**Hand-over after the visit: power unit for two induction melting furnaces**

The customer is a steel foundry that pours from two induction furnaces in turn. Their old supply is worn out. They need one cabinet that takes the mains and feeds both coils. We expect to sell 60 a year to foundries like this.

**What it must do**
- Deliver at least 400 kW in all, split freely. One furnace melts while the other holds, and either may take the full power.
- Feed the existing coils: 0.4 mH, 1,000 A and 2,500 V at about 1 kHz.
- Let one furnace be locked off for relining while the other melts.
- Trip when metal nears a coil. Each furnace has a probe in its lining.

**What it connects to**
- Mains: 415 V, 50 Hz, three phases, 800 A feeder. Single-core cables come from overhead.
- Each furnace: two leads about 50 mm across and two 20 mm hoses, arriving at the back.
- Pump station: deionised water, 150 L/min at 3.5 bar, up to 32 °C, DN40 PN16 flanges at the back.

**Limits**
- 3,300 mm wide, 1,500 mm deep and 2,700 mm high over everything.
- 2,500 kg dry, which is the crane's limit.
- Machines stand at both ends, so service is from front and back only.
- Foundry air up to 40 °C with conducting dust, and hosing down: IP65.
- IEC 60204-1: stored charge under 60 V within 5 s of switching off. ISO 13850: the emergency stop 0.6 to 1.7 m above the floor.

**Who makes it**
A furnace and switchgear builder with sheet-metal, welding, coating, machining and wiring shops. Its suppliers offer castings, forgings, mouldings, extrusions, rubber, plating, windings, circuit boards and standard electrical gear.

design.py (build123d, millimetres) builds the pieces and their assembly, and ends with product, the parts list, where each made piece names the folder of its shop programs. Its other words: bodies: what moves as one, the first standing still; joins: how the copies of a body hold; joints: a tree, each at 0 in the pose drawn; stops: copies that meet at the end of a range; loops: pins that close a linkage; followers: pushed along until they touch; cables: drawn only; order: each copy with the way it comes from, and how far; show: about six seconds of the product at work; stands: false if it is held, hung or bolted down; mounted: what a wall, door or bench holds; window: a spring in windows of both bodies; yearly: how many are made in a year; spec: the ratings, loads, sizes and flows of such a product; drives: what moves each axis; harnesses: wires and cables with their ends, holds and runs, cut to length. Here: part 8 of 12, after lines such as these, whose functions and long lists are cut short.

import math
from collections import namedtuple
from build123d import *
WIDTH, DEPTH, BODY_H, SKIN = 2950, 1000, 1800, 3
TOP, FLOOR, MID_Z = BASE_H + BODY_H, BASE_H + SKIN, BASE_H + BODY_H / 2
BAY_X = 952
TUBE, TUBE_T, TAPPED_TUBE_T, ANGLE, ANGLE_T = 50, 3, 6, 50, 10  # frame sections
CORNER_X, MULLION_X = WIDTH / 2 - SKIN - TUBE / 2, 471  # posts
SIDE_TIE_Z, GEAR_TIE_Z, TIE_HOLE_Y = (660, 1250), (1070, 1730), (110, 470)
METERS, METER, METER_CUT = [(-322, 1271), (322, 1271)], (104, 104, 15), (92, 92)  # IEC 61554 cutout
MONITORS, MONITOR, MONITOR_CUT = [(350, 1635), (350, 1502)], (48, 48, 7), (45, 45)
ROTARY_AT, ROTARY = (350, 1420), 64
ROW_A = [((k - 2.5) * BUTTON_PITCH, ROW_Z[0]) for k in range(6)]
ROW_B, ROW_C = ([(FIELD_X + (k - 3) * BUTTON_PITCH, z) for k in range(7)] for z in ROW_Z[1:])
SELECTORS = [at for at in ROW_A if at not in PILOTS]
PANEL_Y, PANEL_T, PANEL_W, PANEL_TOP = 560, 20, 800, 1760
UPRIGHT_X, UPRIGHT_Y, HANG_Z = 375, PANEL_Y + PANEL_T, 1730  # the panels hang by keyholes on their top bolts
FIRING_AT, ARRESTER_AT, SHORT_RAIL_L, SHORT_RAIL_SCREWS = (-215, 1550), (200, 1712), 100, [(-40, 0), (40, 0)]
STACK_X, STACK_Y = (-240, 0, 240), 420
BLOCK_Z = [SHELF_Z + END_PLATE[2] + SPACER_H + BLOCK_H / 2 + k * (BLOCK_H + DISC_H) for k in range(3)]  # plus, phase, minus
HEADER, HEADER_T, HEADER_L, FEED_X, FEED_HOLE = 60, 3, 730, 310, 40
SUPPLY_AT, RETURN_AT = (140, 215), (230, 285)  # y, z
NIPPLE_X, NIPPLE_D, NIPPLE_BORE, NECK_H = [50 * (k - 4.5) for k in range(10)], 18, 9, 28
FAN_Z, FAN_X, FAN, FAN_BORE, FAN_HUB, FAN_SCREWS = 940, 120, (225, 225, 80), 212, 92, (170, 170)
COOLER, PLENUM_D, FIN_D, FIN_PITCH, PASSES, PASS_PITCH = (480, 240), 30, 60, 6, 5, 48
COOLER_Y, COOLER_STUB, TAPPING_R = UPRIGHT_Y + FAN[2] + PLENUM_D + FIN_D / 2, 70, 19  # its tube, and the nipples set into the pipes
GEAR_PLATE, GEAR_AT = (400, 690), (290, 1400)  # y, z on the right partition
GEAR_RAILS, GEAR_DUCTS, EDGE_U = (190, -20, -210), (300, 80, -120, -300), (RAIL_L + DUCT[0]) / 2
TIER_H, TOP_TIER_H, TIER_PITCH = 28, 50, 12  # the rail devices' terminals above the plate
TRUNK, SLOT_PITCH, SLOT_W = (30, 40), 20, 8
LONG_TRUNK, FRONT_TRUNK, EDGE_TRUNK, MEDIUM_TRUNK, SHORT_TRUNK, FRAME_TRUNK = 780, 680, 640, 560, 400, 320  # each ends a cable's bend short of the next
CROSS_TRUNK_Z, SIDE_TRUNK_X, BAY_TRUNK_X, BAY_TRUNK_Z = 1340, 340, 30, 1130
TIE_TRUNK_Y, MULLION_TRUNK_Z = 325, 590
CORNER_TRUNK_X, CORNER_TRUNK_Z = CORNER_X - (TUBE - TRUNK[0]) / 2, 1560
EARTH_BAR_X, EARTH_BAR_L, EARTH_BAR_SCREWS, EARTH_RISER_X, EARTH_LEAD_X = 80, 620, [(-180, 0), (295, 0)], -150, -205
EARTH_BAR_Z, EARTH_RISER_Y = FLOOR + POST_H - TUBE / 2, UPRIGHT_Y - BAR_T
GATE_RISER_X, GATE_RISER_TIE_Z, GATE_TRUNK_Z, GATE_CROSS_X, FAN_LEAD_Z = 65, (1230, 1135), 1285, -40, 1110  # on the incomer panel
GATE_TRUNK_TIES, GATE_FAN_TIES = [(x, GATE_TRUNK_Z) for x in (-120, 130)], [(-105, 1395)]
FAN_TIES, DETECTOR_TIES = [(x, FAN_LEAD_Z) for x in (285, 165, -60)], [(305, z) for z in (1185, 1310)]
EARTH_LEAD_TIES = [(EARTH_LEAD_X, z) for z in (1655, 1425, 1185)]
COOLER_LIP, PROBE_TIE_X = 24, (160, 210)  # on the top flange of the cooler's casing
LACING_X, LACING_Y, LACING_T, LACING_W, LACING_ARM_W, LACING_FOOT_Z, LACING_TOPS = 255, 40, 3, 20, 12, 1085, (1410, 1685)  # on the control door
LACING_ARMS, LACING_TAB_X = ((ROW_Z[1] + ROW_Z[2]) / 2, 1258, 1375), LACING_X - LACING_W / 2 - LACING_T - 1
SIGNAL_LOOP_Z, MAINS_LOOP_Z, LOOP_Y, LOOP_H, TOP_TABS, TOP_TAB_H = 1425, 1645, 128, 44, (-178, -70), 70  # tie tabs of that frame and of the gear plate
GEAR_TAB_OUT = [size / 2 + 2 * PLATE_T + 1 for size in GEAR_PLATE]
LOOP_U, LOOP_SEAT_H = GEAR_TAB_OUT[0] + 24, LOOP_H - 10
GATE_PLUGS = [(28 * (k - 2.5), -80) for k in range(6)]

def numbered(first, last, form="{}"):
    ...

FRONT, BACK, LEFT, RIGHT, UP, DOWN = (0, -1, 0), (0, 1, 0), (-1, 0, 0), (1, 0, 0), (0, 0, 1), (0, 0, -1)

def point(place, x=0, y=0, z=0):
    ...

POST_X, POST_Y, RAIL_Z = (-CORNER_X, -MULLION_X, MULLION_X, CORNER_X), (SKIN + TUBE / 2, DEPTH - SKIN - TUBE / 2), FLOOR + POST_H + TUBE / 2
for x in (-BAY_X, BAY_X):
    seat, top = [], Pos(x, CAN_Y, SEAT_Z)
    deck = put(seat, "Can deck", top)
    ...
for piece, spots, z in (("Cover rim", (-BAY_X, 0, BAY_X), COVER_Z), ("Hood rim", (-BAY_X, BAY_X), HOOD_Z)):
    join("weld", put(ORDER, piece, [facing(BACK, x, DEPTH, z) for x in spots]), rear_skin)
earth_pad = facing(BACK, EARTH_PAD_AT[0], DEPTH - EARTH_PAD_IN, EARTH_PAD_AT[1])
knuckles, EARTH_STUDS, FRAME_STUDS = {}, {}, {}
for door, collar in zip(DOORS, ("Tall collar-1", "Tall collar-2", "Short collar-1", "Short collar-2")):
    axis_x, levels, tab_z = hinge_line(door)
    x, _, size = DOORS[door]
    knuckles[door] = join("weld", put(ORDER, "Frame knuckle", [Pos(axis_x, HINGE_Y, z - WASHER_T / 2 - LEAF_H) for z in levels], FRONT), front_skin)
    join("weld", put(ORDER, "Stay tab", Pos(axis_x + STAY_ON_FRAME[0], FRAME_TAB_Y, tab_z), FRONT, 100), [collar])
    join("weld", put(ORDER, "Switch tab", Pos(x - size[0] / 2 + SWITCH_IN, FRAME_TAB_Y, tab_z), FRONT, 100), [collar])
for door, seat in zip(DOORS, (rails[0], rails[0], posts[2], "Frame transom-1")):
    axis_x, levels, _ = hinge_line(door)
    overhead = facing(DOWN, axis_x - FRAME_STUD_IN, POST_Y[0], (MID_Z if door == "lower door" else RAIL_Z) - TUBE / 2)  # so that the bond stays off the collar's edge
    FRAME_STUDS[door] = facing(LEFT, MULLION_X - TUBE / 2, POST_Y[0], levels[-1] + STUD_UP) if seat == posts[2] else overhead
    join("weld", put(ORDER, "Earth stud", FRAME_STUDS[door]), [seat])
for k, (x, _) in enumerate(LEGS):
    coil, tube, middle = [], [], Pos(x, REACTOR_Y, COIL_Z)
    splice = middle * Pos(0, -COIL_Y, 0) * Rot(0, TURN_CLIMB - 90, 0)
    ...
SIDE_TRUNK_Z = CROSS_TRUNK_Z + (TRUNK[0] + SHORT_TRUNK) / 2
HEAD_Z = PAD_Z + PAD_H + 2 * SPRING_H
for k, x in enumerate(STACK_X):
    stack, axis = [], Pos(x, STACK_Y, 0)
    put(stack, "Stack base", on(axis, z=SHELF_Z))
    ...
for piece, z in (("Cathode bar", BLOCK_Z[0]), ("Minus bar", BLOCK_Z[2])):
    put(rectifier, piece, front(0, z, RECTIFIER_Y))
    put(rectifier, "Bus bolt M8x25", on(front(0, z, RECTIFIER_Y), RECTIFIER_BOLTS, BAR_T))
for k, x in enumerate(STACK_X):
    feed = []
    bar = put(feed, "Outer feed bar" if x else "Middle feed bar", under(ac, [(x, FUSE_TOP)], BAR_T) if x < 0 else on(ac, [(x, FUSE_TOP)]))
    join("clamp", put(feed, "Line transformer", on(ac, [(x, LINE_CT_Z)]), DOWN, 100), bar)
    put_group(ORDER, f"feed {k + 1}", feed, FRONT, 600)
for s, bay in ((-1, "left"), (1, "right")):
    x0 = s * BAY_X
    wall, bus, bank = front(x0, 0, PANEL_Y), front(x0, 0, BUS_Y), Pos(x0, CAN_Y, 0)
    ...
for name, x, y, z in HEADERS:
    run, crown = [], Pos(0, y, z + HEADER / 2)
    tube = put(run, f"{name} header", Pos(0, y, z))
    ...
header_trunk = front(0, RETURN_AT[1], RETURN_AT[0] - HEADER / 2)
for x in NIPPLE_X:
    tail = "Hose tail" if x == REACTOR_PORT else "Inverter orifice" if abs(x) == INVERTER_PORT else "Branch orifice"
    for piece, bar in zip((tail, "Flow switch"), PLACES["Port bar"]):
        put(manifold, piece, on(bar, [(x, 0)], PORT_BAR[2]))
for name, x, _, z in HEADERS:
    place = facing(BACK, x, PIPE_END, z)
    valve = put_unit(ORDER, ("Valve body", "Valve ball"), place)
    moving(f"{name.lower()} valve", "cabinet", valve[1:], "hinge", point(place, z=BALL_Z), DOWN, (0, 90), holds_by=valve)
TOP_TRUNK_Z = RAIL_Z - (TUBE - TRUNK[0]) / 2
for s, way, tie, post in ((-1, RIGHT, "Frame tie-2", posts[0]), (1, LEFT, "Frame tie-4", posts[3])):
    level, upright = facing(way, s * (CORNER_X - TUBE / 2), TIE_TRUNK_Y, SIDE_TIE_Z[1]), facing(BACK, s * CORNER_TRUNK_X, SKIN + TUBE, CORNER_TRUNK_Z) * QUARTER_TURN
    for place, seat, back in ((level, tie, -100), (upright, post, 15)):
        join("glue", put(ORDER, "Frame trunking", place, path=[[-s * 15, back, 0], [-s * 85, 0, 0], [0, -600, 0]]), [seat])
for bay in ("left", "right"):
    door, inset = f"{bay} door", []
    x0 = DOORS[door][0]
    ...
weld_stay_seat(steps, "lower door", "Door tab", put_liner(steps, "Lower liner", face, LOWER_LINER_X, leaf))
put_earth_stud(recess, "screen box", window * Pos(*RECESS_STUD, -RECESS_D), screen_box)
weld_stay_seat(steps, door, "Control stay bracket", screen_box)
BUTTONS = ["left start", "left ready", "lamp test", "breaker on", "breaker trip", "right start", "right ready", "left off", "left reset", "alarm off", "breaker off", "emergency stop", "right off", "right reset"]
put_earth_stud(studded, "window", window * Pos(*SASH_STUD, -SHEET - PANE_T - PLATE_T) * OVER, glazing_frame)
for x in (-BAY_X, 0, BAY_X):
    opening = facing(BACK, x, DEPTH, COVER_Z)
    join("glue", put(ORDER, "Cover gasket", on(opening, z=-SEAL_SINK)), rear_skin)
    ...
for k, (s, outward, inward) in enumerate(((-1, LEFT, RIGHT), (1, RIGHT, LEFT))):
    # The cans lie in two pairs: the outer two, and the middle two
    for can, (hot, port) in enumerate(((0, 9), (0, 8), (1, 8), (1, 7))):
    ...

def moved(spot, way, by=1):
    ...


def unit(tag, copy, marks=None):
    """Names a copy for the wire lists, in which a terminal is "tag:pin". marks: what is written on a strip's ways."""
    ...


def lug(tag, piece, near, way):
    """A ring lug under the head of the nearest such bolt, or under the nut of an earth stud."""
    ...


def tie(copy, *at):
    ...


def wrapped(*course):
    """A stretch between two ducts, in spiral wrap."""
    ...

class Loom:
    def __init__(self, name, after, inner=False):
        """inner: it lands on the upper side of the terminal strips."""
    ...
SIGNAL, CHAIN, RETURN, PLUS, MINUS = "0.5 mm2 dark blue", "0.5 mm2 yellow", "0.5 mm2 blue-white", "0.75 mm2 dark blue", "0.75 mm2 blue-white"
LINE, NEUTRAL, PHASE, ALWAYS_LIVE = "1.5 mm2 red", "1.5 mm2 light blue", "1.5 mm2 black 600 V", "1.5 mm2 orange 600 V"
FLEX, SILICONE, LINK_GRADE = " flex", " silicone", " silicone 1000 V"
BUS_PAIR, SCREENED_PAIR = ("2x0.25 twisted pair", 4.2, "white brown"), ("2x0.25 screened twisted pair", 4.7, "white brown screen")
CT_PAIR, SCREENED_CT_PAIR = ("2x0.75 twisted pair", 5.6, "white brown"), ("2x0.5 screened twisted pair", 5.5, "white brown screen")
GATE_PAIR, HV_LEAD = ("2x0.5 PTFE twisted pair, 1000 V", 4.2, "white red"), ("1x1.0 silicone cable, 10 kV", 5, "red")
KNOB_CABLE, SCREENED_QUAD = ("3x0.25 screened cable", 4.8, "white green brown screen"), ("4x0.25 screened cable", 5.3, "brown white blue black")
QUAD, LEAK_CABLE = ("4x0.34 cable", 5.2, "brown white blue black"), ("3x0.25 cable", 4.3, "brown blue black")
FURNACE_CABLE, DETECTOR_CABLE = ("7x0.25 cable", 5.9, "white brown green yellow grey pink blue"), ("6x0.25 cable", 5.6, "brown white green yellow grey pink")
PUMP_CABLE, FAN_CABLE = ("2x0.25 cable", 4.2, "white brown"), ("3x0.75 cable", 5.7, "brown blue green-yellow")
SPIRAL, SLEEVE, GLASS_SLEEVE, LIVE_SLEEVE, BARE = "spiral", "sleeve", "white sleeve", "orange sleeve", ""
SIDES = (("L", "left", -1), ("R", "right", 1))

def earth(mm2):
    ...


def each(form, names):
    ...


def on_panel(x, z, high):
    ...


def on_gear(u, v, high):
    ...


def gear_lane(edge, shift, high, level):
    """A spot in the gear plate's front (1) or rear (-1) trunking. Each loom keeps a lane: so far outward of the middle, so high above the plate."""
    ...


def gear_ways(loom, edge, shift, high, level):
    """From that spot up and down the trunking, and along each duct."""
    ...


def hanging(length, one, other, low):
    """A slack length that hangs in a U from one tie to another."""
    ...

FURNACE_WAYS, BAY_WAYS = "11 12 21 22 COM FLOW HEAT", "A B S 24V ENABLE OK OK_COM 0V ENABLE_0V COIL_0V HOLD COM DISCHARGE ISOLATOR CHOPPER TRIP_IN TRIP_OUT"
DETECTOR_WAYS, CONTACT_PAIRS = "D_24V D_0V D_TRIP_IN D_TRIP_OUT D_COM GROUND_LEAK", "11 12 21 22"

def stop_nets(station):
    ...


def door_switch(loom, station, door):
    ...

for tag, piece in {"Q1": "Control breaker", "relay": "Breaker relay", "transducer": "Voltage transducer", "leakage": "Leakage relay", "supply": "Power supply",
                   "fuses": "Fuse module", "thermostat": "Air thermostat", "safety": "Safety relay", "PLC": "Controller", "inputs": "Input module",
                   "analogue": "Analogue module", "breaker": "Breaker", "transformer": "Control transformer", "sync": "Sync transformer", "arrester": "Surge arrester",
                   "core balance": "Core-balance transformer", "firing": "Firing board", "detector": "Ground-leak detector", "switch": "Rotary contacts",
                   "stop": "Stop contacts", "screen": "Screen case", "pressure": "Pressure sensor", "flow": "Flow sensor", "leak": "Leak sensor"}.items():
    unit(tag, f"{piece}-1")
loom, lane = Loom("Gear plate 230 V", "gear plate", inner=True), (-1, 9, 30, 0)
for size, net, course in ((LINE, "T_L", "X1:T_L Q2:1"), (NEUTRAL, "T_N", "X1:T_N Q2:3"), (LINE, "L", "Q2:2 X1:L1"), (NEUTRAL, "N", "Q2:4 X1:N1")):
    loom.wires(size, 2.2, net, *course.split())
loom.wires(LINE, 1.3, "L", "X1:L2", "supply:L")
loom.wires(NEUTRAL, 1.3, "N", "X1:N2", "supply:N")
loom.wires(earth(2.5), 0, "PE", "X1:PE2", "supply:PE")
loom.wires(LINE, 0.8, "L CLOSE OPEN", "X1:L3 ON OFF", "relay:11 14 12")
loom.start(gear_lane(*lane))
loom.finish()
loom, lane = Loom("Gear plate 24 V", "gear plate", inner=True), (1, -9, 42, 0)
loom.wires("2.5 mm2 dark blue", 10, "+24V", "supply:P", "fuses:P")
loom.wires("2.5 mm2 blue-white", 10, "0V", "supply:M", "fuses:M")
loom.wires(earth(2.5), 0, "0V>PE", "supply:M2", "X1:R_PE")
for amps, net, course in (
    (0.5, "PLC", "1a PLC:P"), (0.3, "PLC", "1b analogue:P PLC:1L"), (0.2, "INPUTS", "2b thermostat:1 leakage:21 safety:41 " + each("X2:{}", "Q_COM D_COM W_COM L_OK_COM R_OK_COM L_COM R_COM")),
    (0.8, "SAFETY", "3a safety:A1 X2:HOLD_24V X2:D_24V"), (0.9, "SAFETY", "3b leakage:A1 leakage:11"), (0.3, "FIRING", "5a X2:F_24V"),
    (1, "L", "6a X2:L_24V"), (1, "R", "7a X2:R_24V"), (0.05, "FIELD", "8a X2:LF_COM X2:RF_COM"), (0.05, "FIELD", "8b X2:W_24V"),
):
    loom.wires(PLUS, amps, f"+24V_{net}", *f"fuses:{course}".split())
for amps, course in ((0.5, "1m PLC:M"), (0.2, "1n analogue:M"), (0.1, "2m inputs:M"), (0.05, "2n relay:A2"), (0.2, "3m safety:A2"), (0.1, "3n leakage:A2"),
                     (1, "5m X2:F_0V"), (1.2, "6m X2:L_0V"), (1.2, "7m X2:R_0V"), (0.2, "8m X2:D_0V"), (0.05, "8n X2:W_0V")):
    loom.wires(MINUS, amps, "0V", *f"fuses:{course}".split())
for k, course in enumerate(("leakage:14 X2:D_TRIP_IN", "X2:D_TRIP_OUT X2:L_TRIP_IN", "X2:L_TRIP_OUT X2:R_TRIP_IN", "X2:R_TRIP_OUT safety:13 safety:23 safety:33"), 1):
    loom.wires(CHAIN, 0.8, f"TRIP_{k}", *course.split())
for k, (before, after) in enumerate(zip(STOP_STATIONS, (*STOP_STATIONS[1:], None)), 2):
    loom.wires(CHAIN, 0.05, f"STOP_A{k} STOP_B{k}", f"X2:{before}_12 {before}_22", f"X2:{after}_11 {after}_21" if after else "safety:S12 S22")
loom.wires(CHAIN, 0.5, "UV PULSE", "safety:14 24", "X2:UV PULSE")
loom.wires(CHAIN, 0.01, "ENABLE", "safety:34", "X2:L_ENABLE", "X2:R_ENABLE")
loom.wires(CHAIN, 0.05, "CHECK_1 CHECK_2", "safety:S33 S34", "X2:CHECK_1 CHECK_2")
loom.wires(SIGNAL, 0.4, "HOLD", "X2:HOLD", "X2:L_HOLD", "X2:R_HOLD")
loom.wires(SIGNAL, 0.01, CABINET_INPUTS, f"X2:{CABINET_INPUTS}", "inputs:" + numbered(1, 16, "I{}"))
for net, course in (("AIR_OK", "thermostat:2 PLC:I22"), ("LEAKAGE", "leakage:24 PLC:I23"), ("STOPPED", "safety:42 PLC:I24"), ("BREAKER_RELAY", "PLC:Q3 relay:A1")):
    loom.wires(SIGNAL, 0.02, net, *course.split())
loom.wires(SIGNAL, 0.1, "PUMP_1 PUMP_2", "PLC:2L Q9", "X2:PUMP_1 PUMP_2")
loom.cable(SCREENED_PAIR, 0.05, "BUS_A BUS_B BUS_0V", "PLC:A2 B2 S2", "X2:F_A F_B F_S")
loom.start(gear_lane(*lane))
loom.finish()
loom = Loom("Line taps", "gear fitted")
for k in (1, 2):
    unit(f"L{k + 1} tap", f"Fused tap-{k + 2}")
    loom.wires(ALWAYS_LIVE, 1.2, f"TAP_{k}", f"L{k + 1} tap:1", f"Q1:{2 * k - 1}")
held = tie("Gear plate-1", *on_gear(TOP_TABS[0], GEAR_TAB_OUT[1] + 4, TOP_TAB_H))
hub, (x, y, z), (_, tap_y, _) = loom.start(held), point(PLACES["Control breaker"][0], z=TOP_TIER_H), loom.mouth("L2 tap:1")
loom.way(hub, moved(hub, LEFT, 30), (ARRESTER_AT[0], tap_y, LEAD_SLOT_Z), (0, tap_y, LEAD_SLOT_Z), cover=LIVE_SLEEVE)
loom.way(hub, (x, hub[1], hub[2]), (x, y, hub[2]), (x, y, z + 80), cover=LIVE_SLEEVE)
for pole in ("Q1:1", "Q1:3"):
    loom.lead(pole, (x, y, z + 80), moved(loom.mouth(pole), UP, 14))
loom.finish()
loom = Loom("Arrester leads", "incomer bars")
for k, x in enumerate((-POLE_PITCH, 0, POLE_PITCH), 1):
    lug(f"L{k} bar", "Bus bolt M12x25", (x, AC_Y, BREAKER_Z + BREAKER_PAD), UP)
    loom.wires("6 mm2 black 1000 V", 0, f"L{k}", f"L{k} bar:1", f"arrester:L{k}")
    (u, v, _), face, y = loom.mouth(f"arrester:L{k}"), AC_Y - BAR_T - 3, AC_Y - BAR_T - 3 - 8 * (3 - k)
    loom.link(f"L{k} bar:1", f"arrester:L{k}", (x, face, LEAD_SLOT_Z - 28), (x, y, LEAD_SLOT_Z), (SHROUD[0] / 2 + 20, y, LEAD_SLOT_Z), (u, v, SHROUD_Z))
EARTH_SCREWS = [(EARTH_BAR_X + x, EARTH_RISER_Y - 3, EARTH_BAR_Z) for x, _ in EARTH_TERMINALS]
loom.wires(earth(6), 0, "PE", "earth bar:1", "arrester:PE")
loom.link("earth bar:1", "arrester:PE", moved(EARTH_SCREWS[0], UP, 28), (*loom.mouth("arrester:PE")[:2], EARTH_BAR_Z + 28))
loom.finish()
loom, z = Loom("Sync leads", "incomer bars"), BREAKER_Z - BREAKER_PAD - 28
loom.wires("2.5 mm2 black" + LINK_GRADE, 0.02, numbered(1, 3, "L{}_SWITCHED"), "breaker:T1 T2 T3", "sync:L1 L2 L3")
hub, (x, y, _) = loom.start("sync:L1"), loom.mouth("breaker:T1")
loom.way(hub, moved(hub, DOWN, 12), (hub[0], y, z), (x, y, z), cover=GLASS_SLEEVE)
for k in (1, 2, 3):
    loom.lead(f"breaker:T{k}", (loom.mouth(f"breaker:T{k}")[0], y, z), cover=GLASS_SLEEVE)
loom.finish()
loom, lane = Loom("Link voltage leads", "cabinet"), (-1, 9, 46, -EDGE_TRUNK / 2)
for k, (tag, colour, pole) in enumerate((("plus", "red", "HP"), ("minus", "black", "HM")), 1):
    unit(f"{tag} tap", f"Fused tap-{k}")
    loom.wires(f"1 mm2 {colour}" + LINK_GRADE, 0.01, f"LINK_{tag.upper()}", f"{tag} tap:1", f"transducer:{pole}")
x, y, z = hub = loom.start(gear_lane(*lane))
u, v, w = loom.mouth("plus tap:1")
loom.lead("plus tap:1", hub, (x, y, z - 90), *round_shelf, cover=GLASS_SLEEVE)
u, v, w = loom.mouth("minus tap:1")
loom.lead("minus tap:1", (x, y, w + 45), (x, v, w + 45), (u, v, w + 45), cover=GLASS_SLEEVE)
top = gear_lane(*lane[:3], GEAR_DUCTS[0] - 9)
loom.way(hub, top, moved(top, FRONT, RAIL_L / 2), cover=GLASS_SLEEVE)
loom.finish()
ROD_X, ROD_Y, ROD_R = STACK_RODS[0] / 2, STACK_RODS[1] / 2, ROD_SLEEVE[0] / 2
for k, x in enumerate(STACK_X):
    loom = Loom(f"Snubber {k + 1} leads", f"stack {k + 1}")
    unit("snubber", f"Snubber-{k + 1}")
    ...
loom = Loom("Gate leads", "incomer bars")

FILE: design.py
for k in range(1, 7):
    unit(f"thyristor {k}", f"Thyristor-{k}")
    loom.cable(GATE_PAIR, 0.3, f"GATE{k}_G GATE{k}_K", f"firing:J{k + 5}.1 J{k + 5}.2", f"thyristor {k}:G K")
hub, low, high = loom.start(on_panel(GATE_CROSS_X, CROSS_TRUNK_Z, 14)), 6, 14


def panel_ties(copy, spots, high, x0=0):
    return [tie(copy, *on_panel(x0 + x, z, high)) for x, z in spots]


for (x, z), last in zip(GATE_FAN_TIES + GATE_TRUNK_TIES, (FIRING_AT[0] + GATE_PLUGS[0][0], STACK_X[0] + GATE_RISER_X, STACK_X[2] + GATE_RISER_X)):
    loom.way(hub, on_panel(GATE_CROSS_X, z, high), on_panel(GATE_CROSS_X + math.copysign(36, last), z, low), *panel_ties("Incomer panel-1", [(x, z)], low), on_panel(last, z, low))
for k in range(6, 12):
    (x, y, _), z = loom.mouth(f"firing:J{k}.1"), GATE_FAN_TIES[0][1]
    loom.lead(f"firing:J{k}.1", on_panel(x, z, low), (x, y, z + 35))
for k, x in enumerate(STACK_X):
    u, y, z = x + GATE_RISER_X, STACK_Y + ROD_Y + 2, HEAD_Z - 14
    held = panel_ties("Incomer panel-1", [(u, level) for level in GATE_RISER_TIE_Z], low)
    loom.way(on_panel(u, GATE_TRUNK_Z, low), *held, on_panel(u, z, low), (u, y, z), tie(f"Tie bolt-{4 * k + 4}", u, y, BLOCK_Z[2] + 10), (u, y, BLOCK_Z[0]))
    for n in (2 * k + 1, 2 * k + 2):
        z = loom.mouth(f"thyristor {n}:G")[2]
        loom.lead(f"thyristor {n}:G", (u, y, z), (u + 7, STACK_Y, z))
loom.finish()

# ---- Incomer panel
loom, high = Loom("Mains sensing", "incomer bars"), 11
loom.cable(QUAD, 0.01, "MID L1_IN L2_IN L3_IN", "sync:n a b c", "firing:" + numbered(1, 4, "J3.{}"))
for k in (1, 2, 3):
    unit(f"CT {k}", f"Line transformer-{k}")
    loom.cable(CT_PAIR, 0.85, f"CT{k} CT0", f"CT {k}:S1 S2", f"firing:J4.{2 * k - 1} J4.{2 * k}")
SIDE_LANE_X, CROSS_LANE_Z, SIDE_TRUNK_TOP = SIDE_TRUNK_X + 4, CROSS_TRUNK_Z - 4, SIDE_TRUNK_Z + SHORT_TRUNK / 2
hub = loom.start(on_panel(-SIDE_LANE_X, SIDE_TRUNK_Z, high))
loom.way(hub, on_panel(-SIDE_LANE_X, SIDE_TRUNK_TOP, high))
loom.way(hub, on_panel(-SIDE_LANE_X, CROSS_LANE_Z, high), on_panel(SIDE_LANE_X, CROSS_LANE_Z, high))
for pole, slot in (("firing:J3.1", 6), ("firing:J4.1", 7)):
    (x, y, _), z = loom.mouth(pole), SIDE_TRUNK_Z + slot * SLOT_PITCH
    loom.lead(pole, on_panel(-SIDE_LANE_X, z, high), (x, y, z))
for k, x in enumerate(STACK_X, 1):
    loom.lead(f"CT {k}:S1", on_panel(x + 80, CROSS_LANE_Z, high), (x + 80, *loom.mouth(f"CT {k}:S1")[1:]))
x, y, z = loom.mouth("sync:n")
loom.lead("sync:n", on_panel(x + 80, CROSS_LANE_Z, high), on_panel(x + 80, CROSS_LANE_Z + 50, high), (x + 80, y, z + 27), (x, y, z + 27))
loom.finish()

loom, lane, high = Loom("Incomer 230 V", "cabinet"), (-1, -9, 44, SIDE_TRUNK_Z - 8 * SLOT_PITCH - GEAR_AT[1]), 13
for tag, at in zip(("earth screw 2", "earth screw 3"), EARTH_SCREWS[1:]):
    lug(tag, "Earth screw M6x10", at, UP)
loom.wires(PHASE, 1.2, "T_1 T_2", "X1:T_1 T_2", "transformer:1 2")
loom.wires(LINE, 2.2, "T_L", "transformer:L", "X1:T_L")
loom.wires(NEUTRAL, 2.2, "T_N", "transformer:N", "X1:T_N")
loom.wires(LINE, 0.8, "CLOSE OPEN", "X1:ON OFF", "breaker:ON OFF")
loom.wires(NEUTRAL, 0.8, "N", "X1:N3", "breaker:N")
loom.wires(earth(2.5), 0, "PE", "earth screw 2:1", "transformer:PE")
loom.wires(earth(4), 0, "PE", "earth screw 3:1", "X1:PE0")
x, _, z = entry = gear_lane(*lane)
hub, over = loom.start(moved(entry, BACK, 40)), EARTH_BAR_Z + 26
loom.way(hub, entry)
gear_ways(loom, *lane)
loom.way(hub, on_panel(x, z, high), on_panel(SIDE_TRUNK_X, z, high), on_panel(SIDE_TRUNK_X, SIDE_TRUNK_TOP, high), on_panel(SIDE_TRUNK_X, over, 18), on_panel(EARTH_SCREWS[1][0], over, 18))
for tag, (x, y, _) in zip(("earth screw 2", "earth screw 3"), EARTH_SCREWS[1:]):
    loom.lead(f"{tag}:1", on_panel(x, over, 18), (x, y, over))
for pole, slot in (("transformer:1", 5), ("transformer:L", -3)):
    (x, y, _), u, z = loom.mouth(pole), SIDE_TRUNK_X - 30, SIDE_TRUNK_Z + slot * SLOT_PITCH
    loom.lead(pole, on_panel(SIDE_TRUNK_X, z, high), on_panel(u, z, high), (u, y, z), (x, y, z))
loom.lead("breaker:ON", on_panel(SIDE_TRUNK_X, loom.mouth("breaker:ON")[2], high), moved(loom.mouth("breaker:ON"), RIGHT, 35))
loom.finish()

loom, lane, high = Loom("Incomer signals", "cabinet"), (-1, -9, 16, CROSS_LANE_Z - GEAR_AT[1]), 26
loom.wires(PLUS, 0.3, "+24V_FIRING", "X2:F_24V", "firing:J1.1")
loom.wires(MINUS, 0.8, "0V", "X2:F_0V", "firing:J1.2")
loom.wires(CHAIN, 0.5, "PULSE", "X2:PULSE", "firing:J1.5")
loom.cable(BUS_PAIR, 0.05, "BUS_A BUS_B", "X2:F_A F_B", "firing:J1.3 J1.4")
loom.cable(SCREENED_QUAD, 0.05, "+24V GND VOLTS_IN GND", "transducer:P M OUT COM", "firing:" + numbered(1, 4, "J5.{}"))
loom.wires(CHAIN, 0.2, "UV CHECK_1 CHECK_2", "X2:UV CHECK_1 CHECK_2", "breaker:D1 21 22")
loom.wires(RETURN, 0.2, "0V", "X2:UV_0V", "breaker:D2")
loom.wires(SIGNAL, 0.4, "+24V_SAFETY HOLD", "X2:HOLD_24V HOLD", "breaker:13 14")
loom.wires(SIGNAL, 0.01, "+24V_INPUTS CLOSED", "X2:Q_COM CLOSED", "breaker:33 34")
x, y, z = entry = gear_lane(*lane)
hub = loom.start((x, (y + PANEL_Y - high) / 2, z))
loom.way(hub, entry)
gear_ways(loom, *lane)
loom.way(hub, on_panel(x, z, high), on_panel(-SIDE_LANE_X, z, high), on_panel(-SIDE_LANE_X, SIDE_TRUNK_TOP, high))
loom.lead("breaker:D1", on_panel(7 * SLOT_PITCH, z, high), on_panel(7 * SLOT_PITCH, loom.mouth("breaker:D1")[2], high))
loom.finish()

loom, held = Loom("Core-balance lead", "gear fitted"), tie("Gear plate-1", *on_gear(TOP_TABS[1], GEAR_TAB_OUT[1] + 3, TOP_TIER_H))
loom.cable(SCREENED_PAIR, 0.05, "RESIDUAL_K RESIDUAL_L SCREEN", "core balance:k l S", "leakage:k l S")
(x, y, _), end = loom.mouth("core balance:k"), loom.mouth("leakage:k")
loom.link("core balance:k", "leakage:k", (x, y, RAIL_Z - 10), moved(held.at, BACK, 45), held, (*end[:2], held.at[2]), cover=SLEEVE)
loom.finish()

# ---- Behind the incomer panel: fans, field sockets, leak probes and the furnaces' earth
BEHIND, PAST_UPRIGHT = -PANEL_T - 6, UPRIGHT_Y + ANGLE + 25
loom, lane = Loom("Fans", "cabinet"), (-1, GEAR_DUCTS[3] + GEAR_AT[1] - FAN_LEAD_Z, 32, FAN_LEAD_Z - GEAR_AT[1])
for k in (1, 2):
    unit(f"fan {k}", f"Fan case-{k}")
    loom.cable(FAN_CABLE, 0.3, "L N PE", f"X1:L{k} N{k} PE{k}", f"fan {k}:L N PE")
loom.wires(earth(2.5), 0, "PE", "X1:PE4", "detector:PE")
x, _, z = entry = gear_lane(*lane)
hub, u = loom.start(moved(entry, BACK, 40)), UPRIGHT_X - ANGLE
loom.way(hub, entry)
gear_ways(loom, *lane)
first, *others = panel_ties("Incomer panel-1", FAN_TIES, BEHIND)
loom.way(hub, (x, PAST_UPRIGHT, z), (u, PAST_UPRIGHT, z), on_panel(u, z, BEHIND), first, BARE, *others, on_panel(-FAN_X, z, BEHIND), cover=SPIRAL)
loom.finish()

loom, lane = Loom("Rear signals", "cabinet"), (-1, 4, 22, GEAR_DUCTS[3] - 4)
for k, (side, bay, _) in enumerate(SIDES, 1):
    unit(f"{bay} furnace", f"Field socket-{k}")
    loom.cable(FURNACE_CABLE, 0.05, f"{stop_nets(side + 'F')} +24V_FIELD {side}F_FLOW {side}F_HEAT", f"{bay} furnace:{numbered(1, 7)}", "X2:" + each(side + "F_{}", FURNACE_WAYS))
unit("pump station", "Field socket-3")
loom.cable(PUMP_CABLE, 0.1, "PUMP_1 PUMP_2", "pump station:10 11", "X2:PUMP_1 PUMP_2")  # on pins that a furnace's plug leaves free
loom.cable(DETECTOR_CABLE, (0.2, 0.2, 0.8, 0.8, 0.01, 0.01), "+24V_SAFETY 0V TRIP_1 TRIP_2 +24V_INPUTS GROUND_LEAK", "detector:A1 A2 11 12 23 24", f"X2:{DETECTOR_WAYS}")
entry, x, y, z = gear_lane(*lane), MULLION_X - TUBE / 2 - 8.5, DEPTH - 180, GEAR_TIE_Z[0] + 10
hub = loom.start(moved(entry, BACK, 30))
loom.way(hub, entry)
gear_ways(loom, *lane)
loom.way(hub, moved(hub, BACK, 15), (x, UPRIGHT_Y, z), tie("Gear tie-1", x, UPRIGHT_Y + 25, z), tie("Gear tie-1", x, y, z), (x, y + 50, z))
for pole in ("left furnace:1", "right furnace:1", "pump station:10"):
    u, _, w = loom.mouth(pole)
    loom.lead(pole, (x, y + 50, z), (u, DEPTH - 70, w))
(u, w), (a, b, c) = DETECTOR_TIES[0], loom.mouth("detector:A1")
held = panel_ties("Incomer panel-1", DETECTOR_TIES, BEHIND)
loom.lead("detector:A1", (x, PAST_UPRIGHT + 20, z), (u, PAST_UPRIGHT + 20, w - 35), on_panel(u, w - 35, BEHIND), *held, on_panel(u, c + 35, BEHIND), (a, b, c + 35))
loom.finish()

loom = Loom("Probe leads", "cabinet")  # 10 kV cables: they run free of all other wiring
for k, (side, bay, _) in enumerate(SIDES, 1):
    unit(f"{bay} probe", f"Probe socket-{k}")
    loom.cable(HV_LEAD, 0.03, f"{side}_PROBE", f"detector:{side}", f"{bay} probe:1")
    (x, y, z), (u, v, w) = loom.mouth(f"detector:{side}"), loom.mouth(f"{bay} probe:1")
    held = tie("Cooler coil-1", PROBE_TIE_X[k - 1], COOLER_Y + (FIN_D + COOLER_LIP) / 2, FAN_Z + COOLER[1] / 2 + 3.5)
    loom.link(f"detector:{side}", f"{bay} probe:1", 220, (x, y + 15, z - 80), moved(held.at, FRONT, 50), held, 255, moved(held.at, BACK, 50), (u, v - 50, w), cover=GLASS_SLEEVE)
loom.finish()

loom, x, y = Loom("Furnace earth", "incomer bars"), EARTH_LEAD_X, UPRIGHT_Y + 8
u, v, w = point(earth_pad)
lug("earth bar", "Bus bolt M10x16", (x, EARTH_RISER_Y, EARTH_BAR_Z), UP)
lug("earth pad", "Bus bolt M12x25", (u, v, w), UP)
loom.wires(earth(70), 0, "PE", "earth bar:1", "earth pad:1")
over_rail = [(x, EARTH_RISER_Y - 7, RAIL_Z + 3), (x, PAST_UPRIGHT, RAIL_Z + 3), (x, PAST_UPRIGHT, HANG_Z + 20), (x, y, HANG_Z - 50)]
held = tie("Cooler coil-1", x, COOLER_Y + (FIN_D + COOLER_LIP) / 2, FAN_Z + COOLER[1] / 2 + 7)
over_cooler = [(x, y, EARTH_LEAD_TIES[-1][1] - 55), moved(held.at, FRONT, 60), held, moved(held.at, BACK, 60)]
loom.link("earth bar:1", "earth pad:1", *over_rail, *panel_ties("Incomer panel-1", EARTH_LEAD_TIES, PANEL_Y - y), *over_cooler, (u, v - 7, w + 70))
loom.finish()

# ---- Water sensors and the lower door's switch. The ten flow switches lie in series
LOOM_Y = SKIN + TUBE + TRUNK[1] / 2
loom, lane = Loom("Water sensors", "cabinet"), (1, 9, 40, -EDGE_TRUNK / 2 - 40)
for k in range(len(NIPPLE_X)):
    unit(f"branch {k + 1}", f"Flow switch-{k + 1}")
    loom.wires(SIGNAL, 0.01, f"FLOW_{k}" if k else "+24V_INPUTS", f"branch {k}:2" if k else "X2:W_COM", f"branch {k + 1}:1")
loom.wires(SIGNAL, 0.01, "FLOW_OK", f"branch {len(NIPPLE_X)}:2", "X2:FLOW_OK")
loom.cable(LEAK_CABLE, 0.03, "+24V_FIELD 0V WET", "leak:P M Q", "X2:W_24V W_0V WET")
loom.cable(SCREENED_QUAD, 0.03, "+24V_PLC SPARE 0V PRESSURE", "pressure:1 2 3 4", "analogue:P3 I6 M3 I3")
loom.cable(SCREENED_QUAD, 0.06, "+24V_PLC WATER_HEAT 0V WATER_FLOW", "flow:1 2 3 4", "analogue:P4 I5 M4 I4")
door_switch(loom, "BD", "lower door")
x, y, _ = hub = loom.start(gear_lane(*lane))
gear_ways(loom, *lane)
(_, v, w), (top, foot), u = point(header_trunk, z=TRUNK[1] / 2), (MULLION_TRUNK_Z + s * MEDIUM_TRUNK / 2 for s in (1, -1)), HEADER_L / 2 - 22
down_mullion = [(x, y, MID_Z - 25), (MULLION_X, LOOM_Y, top + 25), (MULLION_X, LOOM_Y, top), BARE]
to_header = wrapped((MULLION_X, LOOM_Y, foot), (MULLION_X, LOOM_Y, w), (u, LOOM_Y, w), (u, v, w), (MEDIUM_TRUNK / 2, v, w))
loom.way(hub, *down_mullion, *to_header, (-MEDIUM_TRUNK / 2, v, w), cover=SPIRAL)
a, _, c = loom.mouth("lower door switch:11")
loom.lead("lower door switch:11", (x, y, MID_Z + 25), (FRONT_TRUNK / 2 + 22, LOOM_Y, MID_Z), (a, LOOM_Y, MID_Z), (a, LOOM_Y, c))
for k, x in enumerate(NIPPLE_X, 1):
    slot, z = SLOT_PITCH * round(x / SLOT_PITCH), loom.mouth(f"branch {k}:1")[2]
    loom.lead(f"branch {k}:1", (slot, v, w), (slot, v, w + 22), (x, v - 8, z))
for pole in ("pressure:1", "flow:1"):
    x, y, z = moved(loom.mouth(pole), UP, 25)
    loom.lead(pole, (MULLION_X, LOOM_Y, z), (MULLION_X - 62, LOOM_Y, z), (x + 55, y, z))
(x, y, _), z = loom.mouth("leak:P"), SUPPLY_AT[1] - HEADER / 2 - 15
loom.lead("leak:P", (x, v, w), (x, v, z), (x, y, z))
loom.finish()

# ---- Control door: wired in spiral wrap on its lacing frame. Signals and mains each cross the hinge in a U of their own, tied at both ends
FRAME, ARM_Y, STILE_Y = "Lacing frame-1", LACING_Y + LACING_T + 6.5, LACING_Y + LACING_T + 9
loom, lane = Loom("Control door", "control door", inner=True), (1, 0, LOOP_H, GEAR_DUCTS[1])
PUSHED = [name for name in BUTTONS if name != "emergency stop"]
CONTACTS = [(f"selector {k + 1}", pair) for k in range(len(SELECTORS)) for pair in ("13 14", "21 22")] + [(name, "21 22" if name.endswith(("off", "trip")) else "13 14") for name in PUSHED]
for k, name in enumerate(dict(CONTACTS), 1):
    unit(name, f"Contact block-{k}")
rows = CONTACTS[:8][::-1] + CONTACTS[8:15][::-1] + CONTACTS[15:]
loom.wires(SIGNAL + FLEX, 0.1, "+24V_INPUTS", "fuses:2a", *[f"{name}:{pair[:2]}" for name, pair in rows])
for k, (name, pair) in enumerate(CONTACTS, 1):
    loom.wires(SIGNAL + FLEX, 0.01, f"{name}_{pair[3:]}".upper().replace(" ", "_"), f"{name}:{pair[3:]}", f"PLC:I{k}")
loom.wires(CHAIN + FLEX, 0.05, "STOP_A0 STOP_B0", "safety:S11 S21", "stop:11 21")
loom.wires(CHAIN + FLEX, 0.05, "STOP_A1 STOP_B1", "stop:12 22", "X2:CD_11 CD_21")
for k, (side, bay, _) in enumerate(SIDES, 1):
    for tag, piece in (("pilot", "Pilot bezel"), ("knob", "Potentiometer"), ("meter", "Meter case"), ("display", "Display case"), ("monitor", "Monitor case"), ("lamps", "Lamp board")):
        unit(f"{tag} {k}", f"{piece}-{k}")
    loom.wires(SIGNAL + FLEX, 0.02, f"{side}_PILOT", f"PLC:Q{k}", f"pilot {k}:X1")
    loom.wires(RETURN + FLEX, 0.02, "0V", f"pilot {k}:X2", f"fuses:{k + 5}n")
    loom.cable(KNOB_CABLE, 0.01, f"0V {side}_POWER +10V SCREEN", f"analogue:M{k} U{k} R{k} S{k}", f"knob {k}:1 2 3 S")
INSTRUMENTS = ("meter 2", "display 2", "display 1", "meter 1", "monitor 2", "monitor 1")
for size, net, pole, feeds, pin in ((PLUS, "+24V_DOOR", "P", "ab", 1), (MINUS, "0V", "M", "mn", 2)):
    for one, tag in zip([f"fuses:4{feeds[0]}"] + [f"{tag}:{pole}2" for tag in INSTRUMENTS], INSTRUMENTS):
        loom.wires(size + FLEX, 0.7, net, one, f"{tag}:{pole}")
    for amps, one, other in ((0.8, f"fuses:4{feeds[1]}", f"screen:{pole}"), (0.3, f"screen:{pole}2", f"lamps 2:J1.{pin}"), (0.15, f"lamps 2:J2.{pin}", f"lamps 1:J1.{pin}")):
        loom.wires(size + FLEX, amps, net, one, other)
stops = ["PLC:A1 B1", *[f"{tag}:{pins}" for tag in (*INSTRUMENTS, "screen") for pins in ("A B", "A2 B2")], "lamps 2:J1.3 J1.4", "lamps 2:J2.3 J2.4", "lamps 1:J1.3 J1.4"]
for one, other in zip(stops[::2], stops[1::2]):
    loom.cable(BUS_PAIR, 0.05, "DOOR_A DOOR_B", one, other)
x, z = LACING_X, SIGNAL_LOOP_Z
fixed, swung, arch = tie("Gear plate-1", *on_gear(LOOP_U, z - GEAR_AT[1], LOOP_H)), tie(FRAME, LACING_TAB_X + 11, LOOP_Y, z), z + 44
hub, entry = loom.start(fixed), gear_lane(*lane)
loom.way(hub, (*hub[:2], entry[2]), entry)
gear_ways(loom, *lane)
down_stile = [tie(FRAME, x, STILE_Y, level) for level in (LACING_ARMS[2] - 50, LACING_ARMS[1] - 50)]
loom.way(*hanging(480, fixed, swung, z - 190), (*swung.at[:2], arch), (x, STILE_Y, arch), *down_stile, (x, STILE_Y, LACING_ARMS[0]), cover=SPIRAL)
loom.way((x, STILE_Y, arch), (x, ARM_Y, arch + 60), tie(FRAME, x, ARM_Y, arch + 80), (x, ARM_Y, MONITORS[0][1]), cover=SPIRAL)
between = [[(a + b) / 2 + 10 for (a, _), (b, _) in zip(row, row[1:])][::2][::-1] for row in (ROW_B, ROW_A)]
for z, spots in zip(LACING_ARMS, (*between, (150, 10, -190))):
    loom.way((x, STILE_Y, z), (x - 60, ARM_Y, z), *[tie(FRAME, u, ARM_Y, z) for u in spots], (METERS[0][0], ARM_Y, z), cover=SPIRAL)
loom.way((x, STILE_Y, LACING_ARMS[1]), (METERS[1][0], STILE_Y, LACING_ARMS[1]), cover=SPIRAL)
u, v, w = loom.mouth("lamps 1:J1.1")
loom.lead("lamps 1:J1.1", (u, ARM_Y, LACING_ARMS[2]), (u, ARM_Y, w - 70), (u, v, w - 35))
u, v, w = moved(loom.mouth("lamps 2:J2.1"), BACK, 30)
loom.lead("lamps 2:J2.1", (x, ARM_Y, w - 50), (u, v, w - 50), (u, v, w))
loom.finish()

loom, lane = Loom("Control switch", "control door", inner=True), (-1, 0, LOOP_H, GEAR_DUCTS[0])
frame_stud, door_stud = point(FRAME_STUDS["control door"], z=6), point(EARTH_STUDS["control door"], z=6)
lug("frame", "Earth stud", frame_stud, DOWN)
lug("door", "Earth stud", door_stud, DOWN)
loom.wires(ALWAYS_LIVE + FLEX, 1.2, "FEED_1 FEED_2", "Q1:2 4", "switch:1 3")
loom.wires(PHASE + FLEX, 1.2, "T_1 T_2", "switch:2 4", "X1:T_1 T_2")

loom.wires(earth(6) + FLEX, 0, "PE", "frame:1", "door:1")
x, z, (u, v) = LACING_TAB_X + 8, MAINS_LOOP_Z, (LACING_X + LACING_W / 2 + 9, LACING_Y - 8)
fixed, swung = tie("Gear plate-1", *on_gear(LOOP_U, z - GEAR_AT[1], LOOP_SEAT_H + 8)), tie(FRAME, x, LOOP_Y, z)
hub, entry, arch = loom.start(fixed), gear_lane(*lane), z + 55
loom.way(hub, (*hub[:2], entry[2]), entry, cover=LIVE_SLEEVE)
for level, cover in zip(GEAR_DUCTS[1:], (LIVE_SLEEVE, None)):
    loom.way(entry, gear_lane(*lane[:3], level), on_gear(0, level, LOOP_H), cover=cover)
loom.lead("frame:1", hub, moved(hub, UP, 25), moved(frame_stud, DOWN, 32))
held = [tie(FRAME, LACING_X, v, level) for level in (z - 45, ROTARY_AT[1] + 55)]  # the stile lies between these and the signals
down_stile = [(u, v, arch), (u, v, z + 20), (LACING_X, v, z - 10), *held, (LACING_X, v, ROTARY_AT[1])]
loom.lead("switch:1", *hanging(420, fixed, swung, z - 160), (x, LOOP_Y, arch), *down_stile, moved(loom.mouth("switch:1"), LEFT, 14), cover=LIVE_SLEEVE)
loom.lead("door:1", swung.at, (x, LOOP_Y, arch + 10), (*door_stud[:2], arch + 10))
loom.finish()


# ---- Side bays
def bay_hops(s, shift, entry):
    """The stretches between ducts: from the gear plate to the centre bay's and on to a side bay's top trunking, then to its corner post's, its side tie's and its panel's."""
    y, z, dip, half = LOOM_Y + shift, TOP_TRUNK_Z, RAIL_Z - 47, FRONT_TRUNK / 2
    post, side, level, deep = s * CORNER_TRUNK_X, s * (CORNER_X - (TUBE + TRUNK[1]) / 2 + shift), SIDE_TIE_Z[1], PANEL_Y - TRUNK[1] / 2 - shift
    top, foot, near, far = (middle + way * FRAME_TRUNK / 2 for middle, way in ((CORNER_TRUNK_Z, 1), (CORNER_TRUNK_Z, -1), (TIE_TRUNK_Y, -1), (TIE_TRUNK_Y, 1)))
    rise = [(s * (MULLION_X + 55), y, dip), (s * (BAY_X - half - 15), y, z), (s * (BAY_X - half), y, z)]
    return {
        "centre": [entry, (*entry[:2], z), (half + 15, y, z), (half, y, z)],
        "mullion": [entry, (*entry[:2], dip), *rise] if s > 0 else [(-half, y, z), (-half - 15, y, z), (55 - MULLION_X, y, dip), *rise],
        "post": [(s * (BAY_X + half), y, z), (s * (BAY_X + half + 20), y, z), (post, y, top + 40), (post, y, top)],
        "side": [(post, y, foot), (post, y, foot - 25), (side, near - 50, level), (side, near, level)],
        "panel": [(side, far, level), (side, deep, level), (side, deep, BAY_TRUNK_Z), (s * (BAY_X + BAY_TRUNK_X + MEDIUM_TRUNK / 2), deep, BAY_TRUNK_Z)],
    }
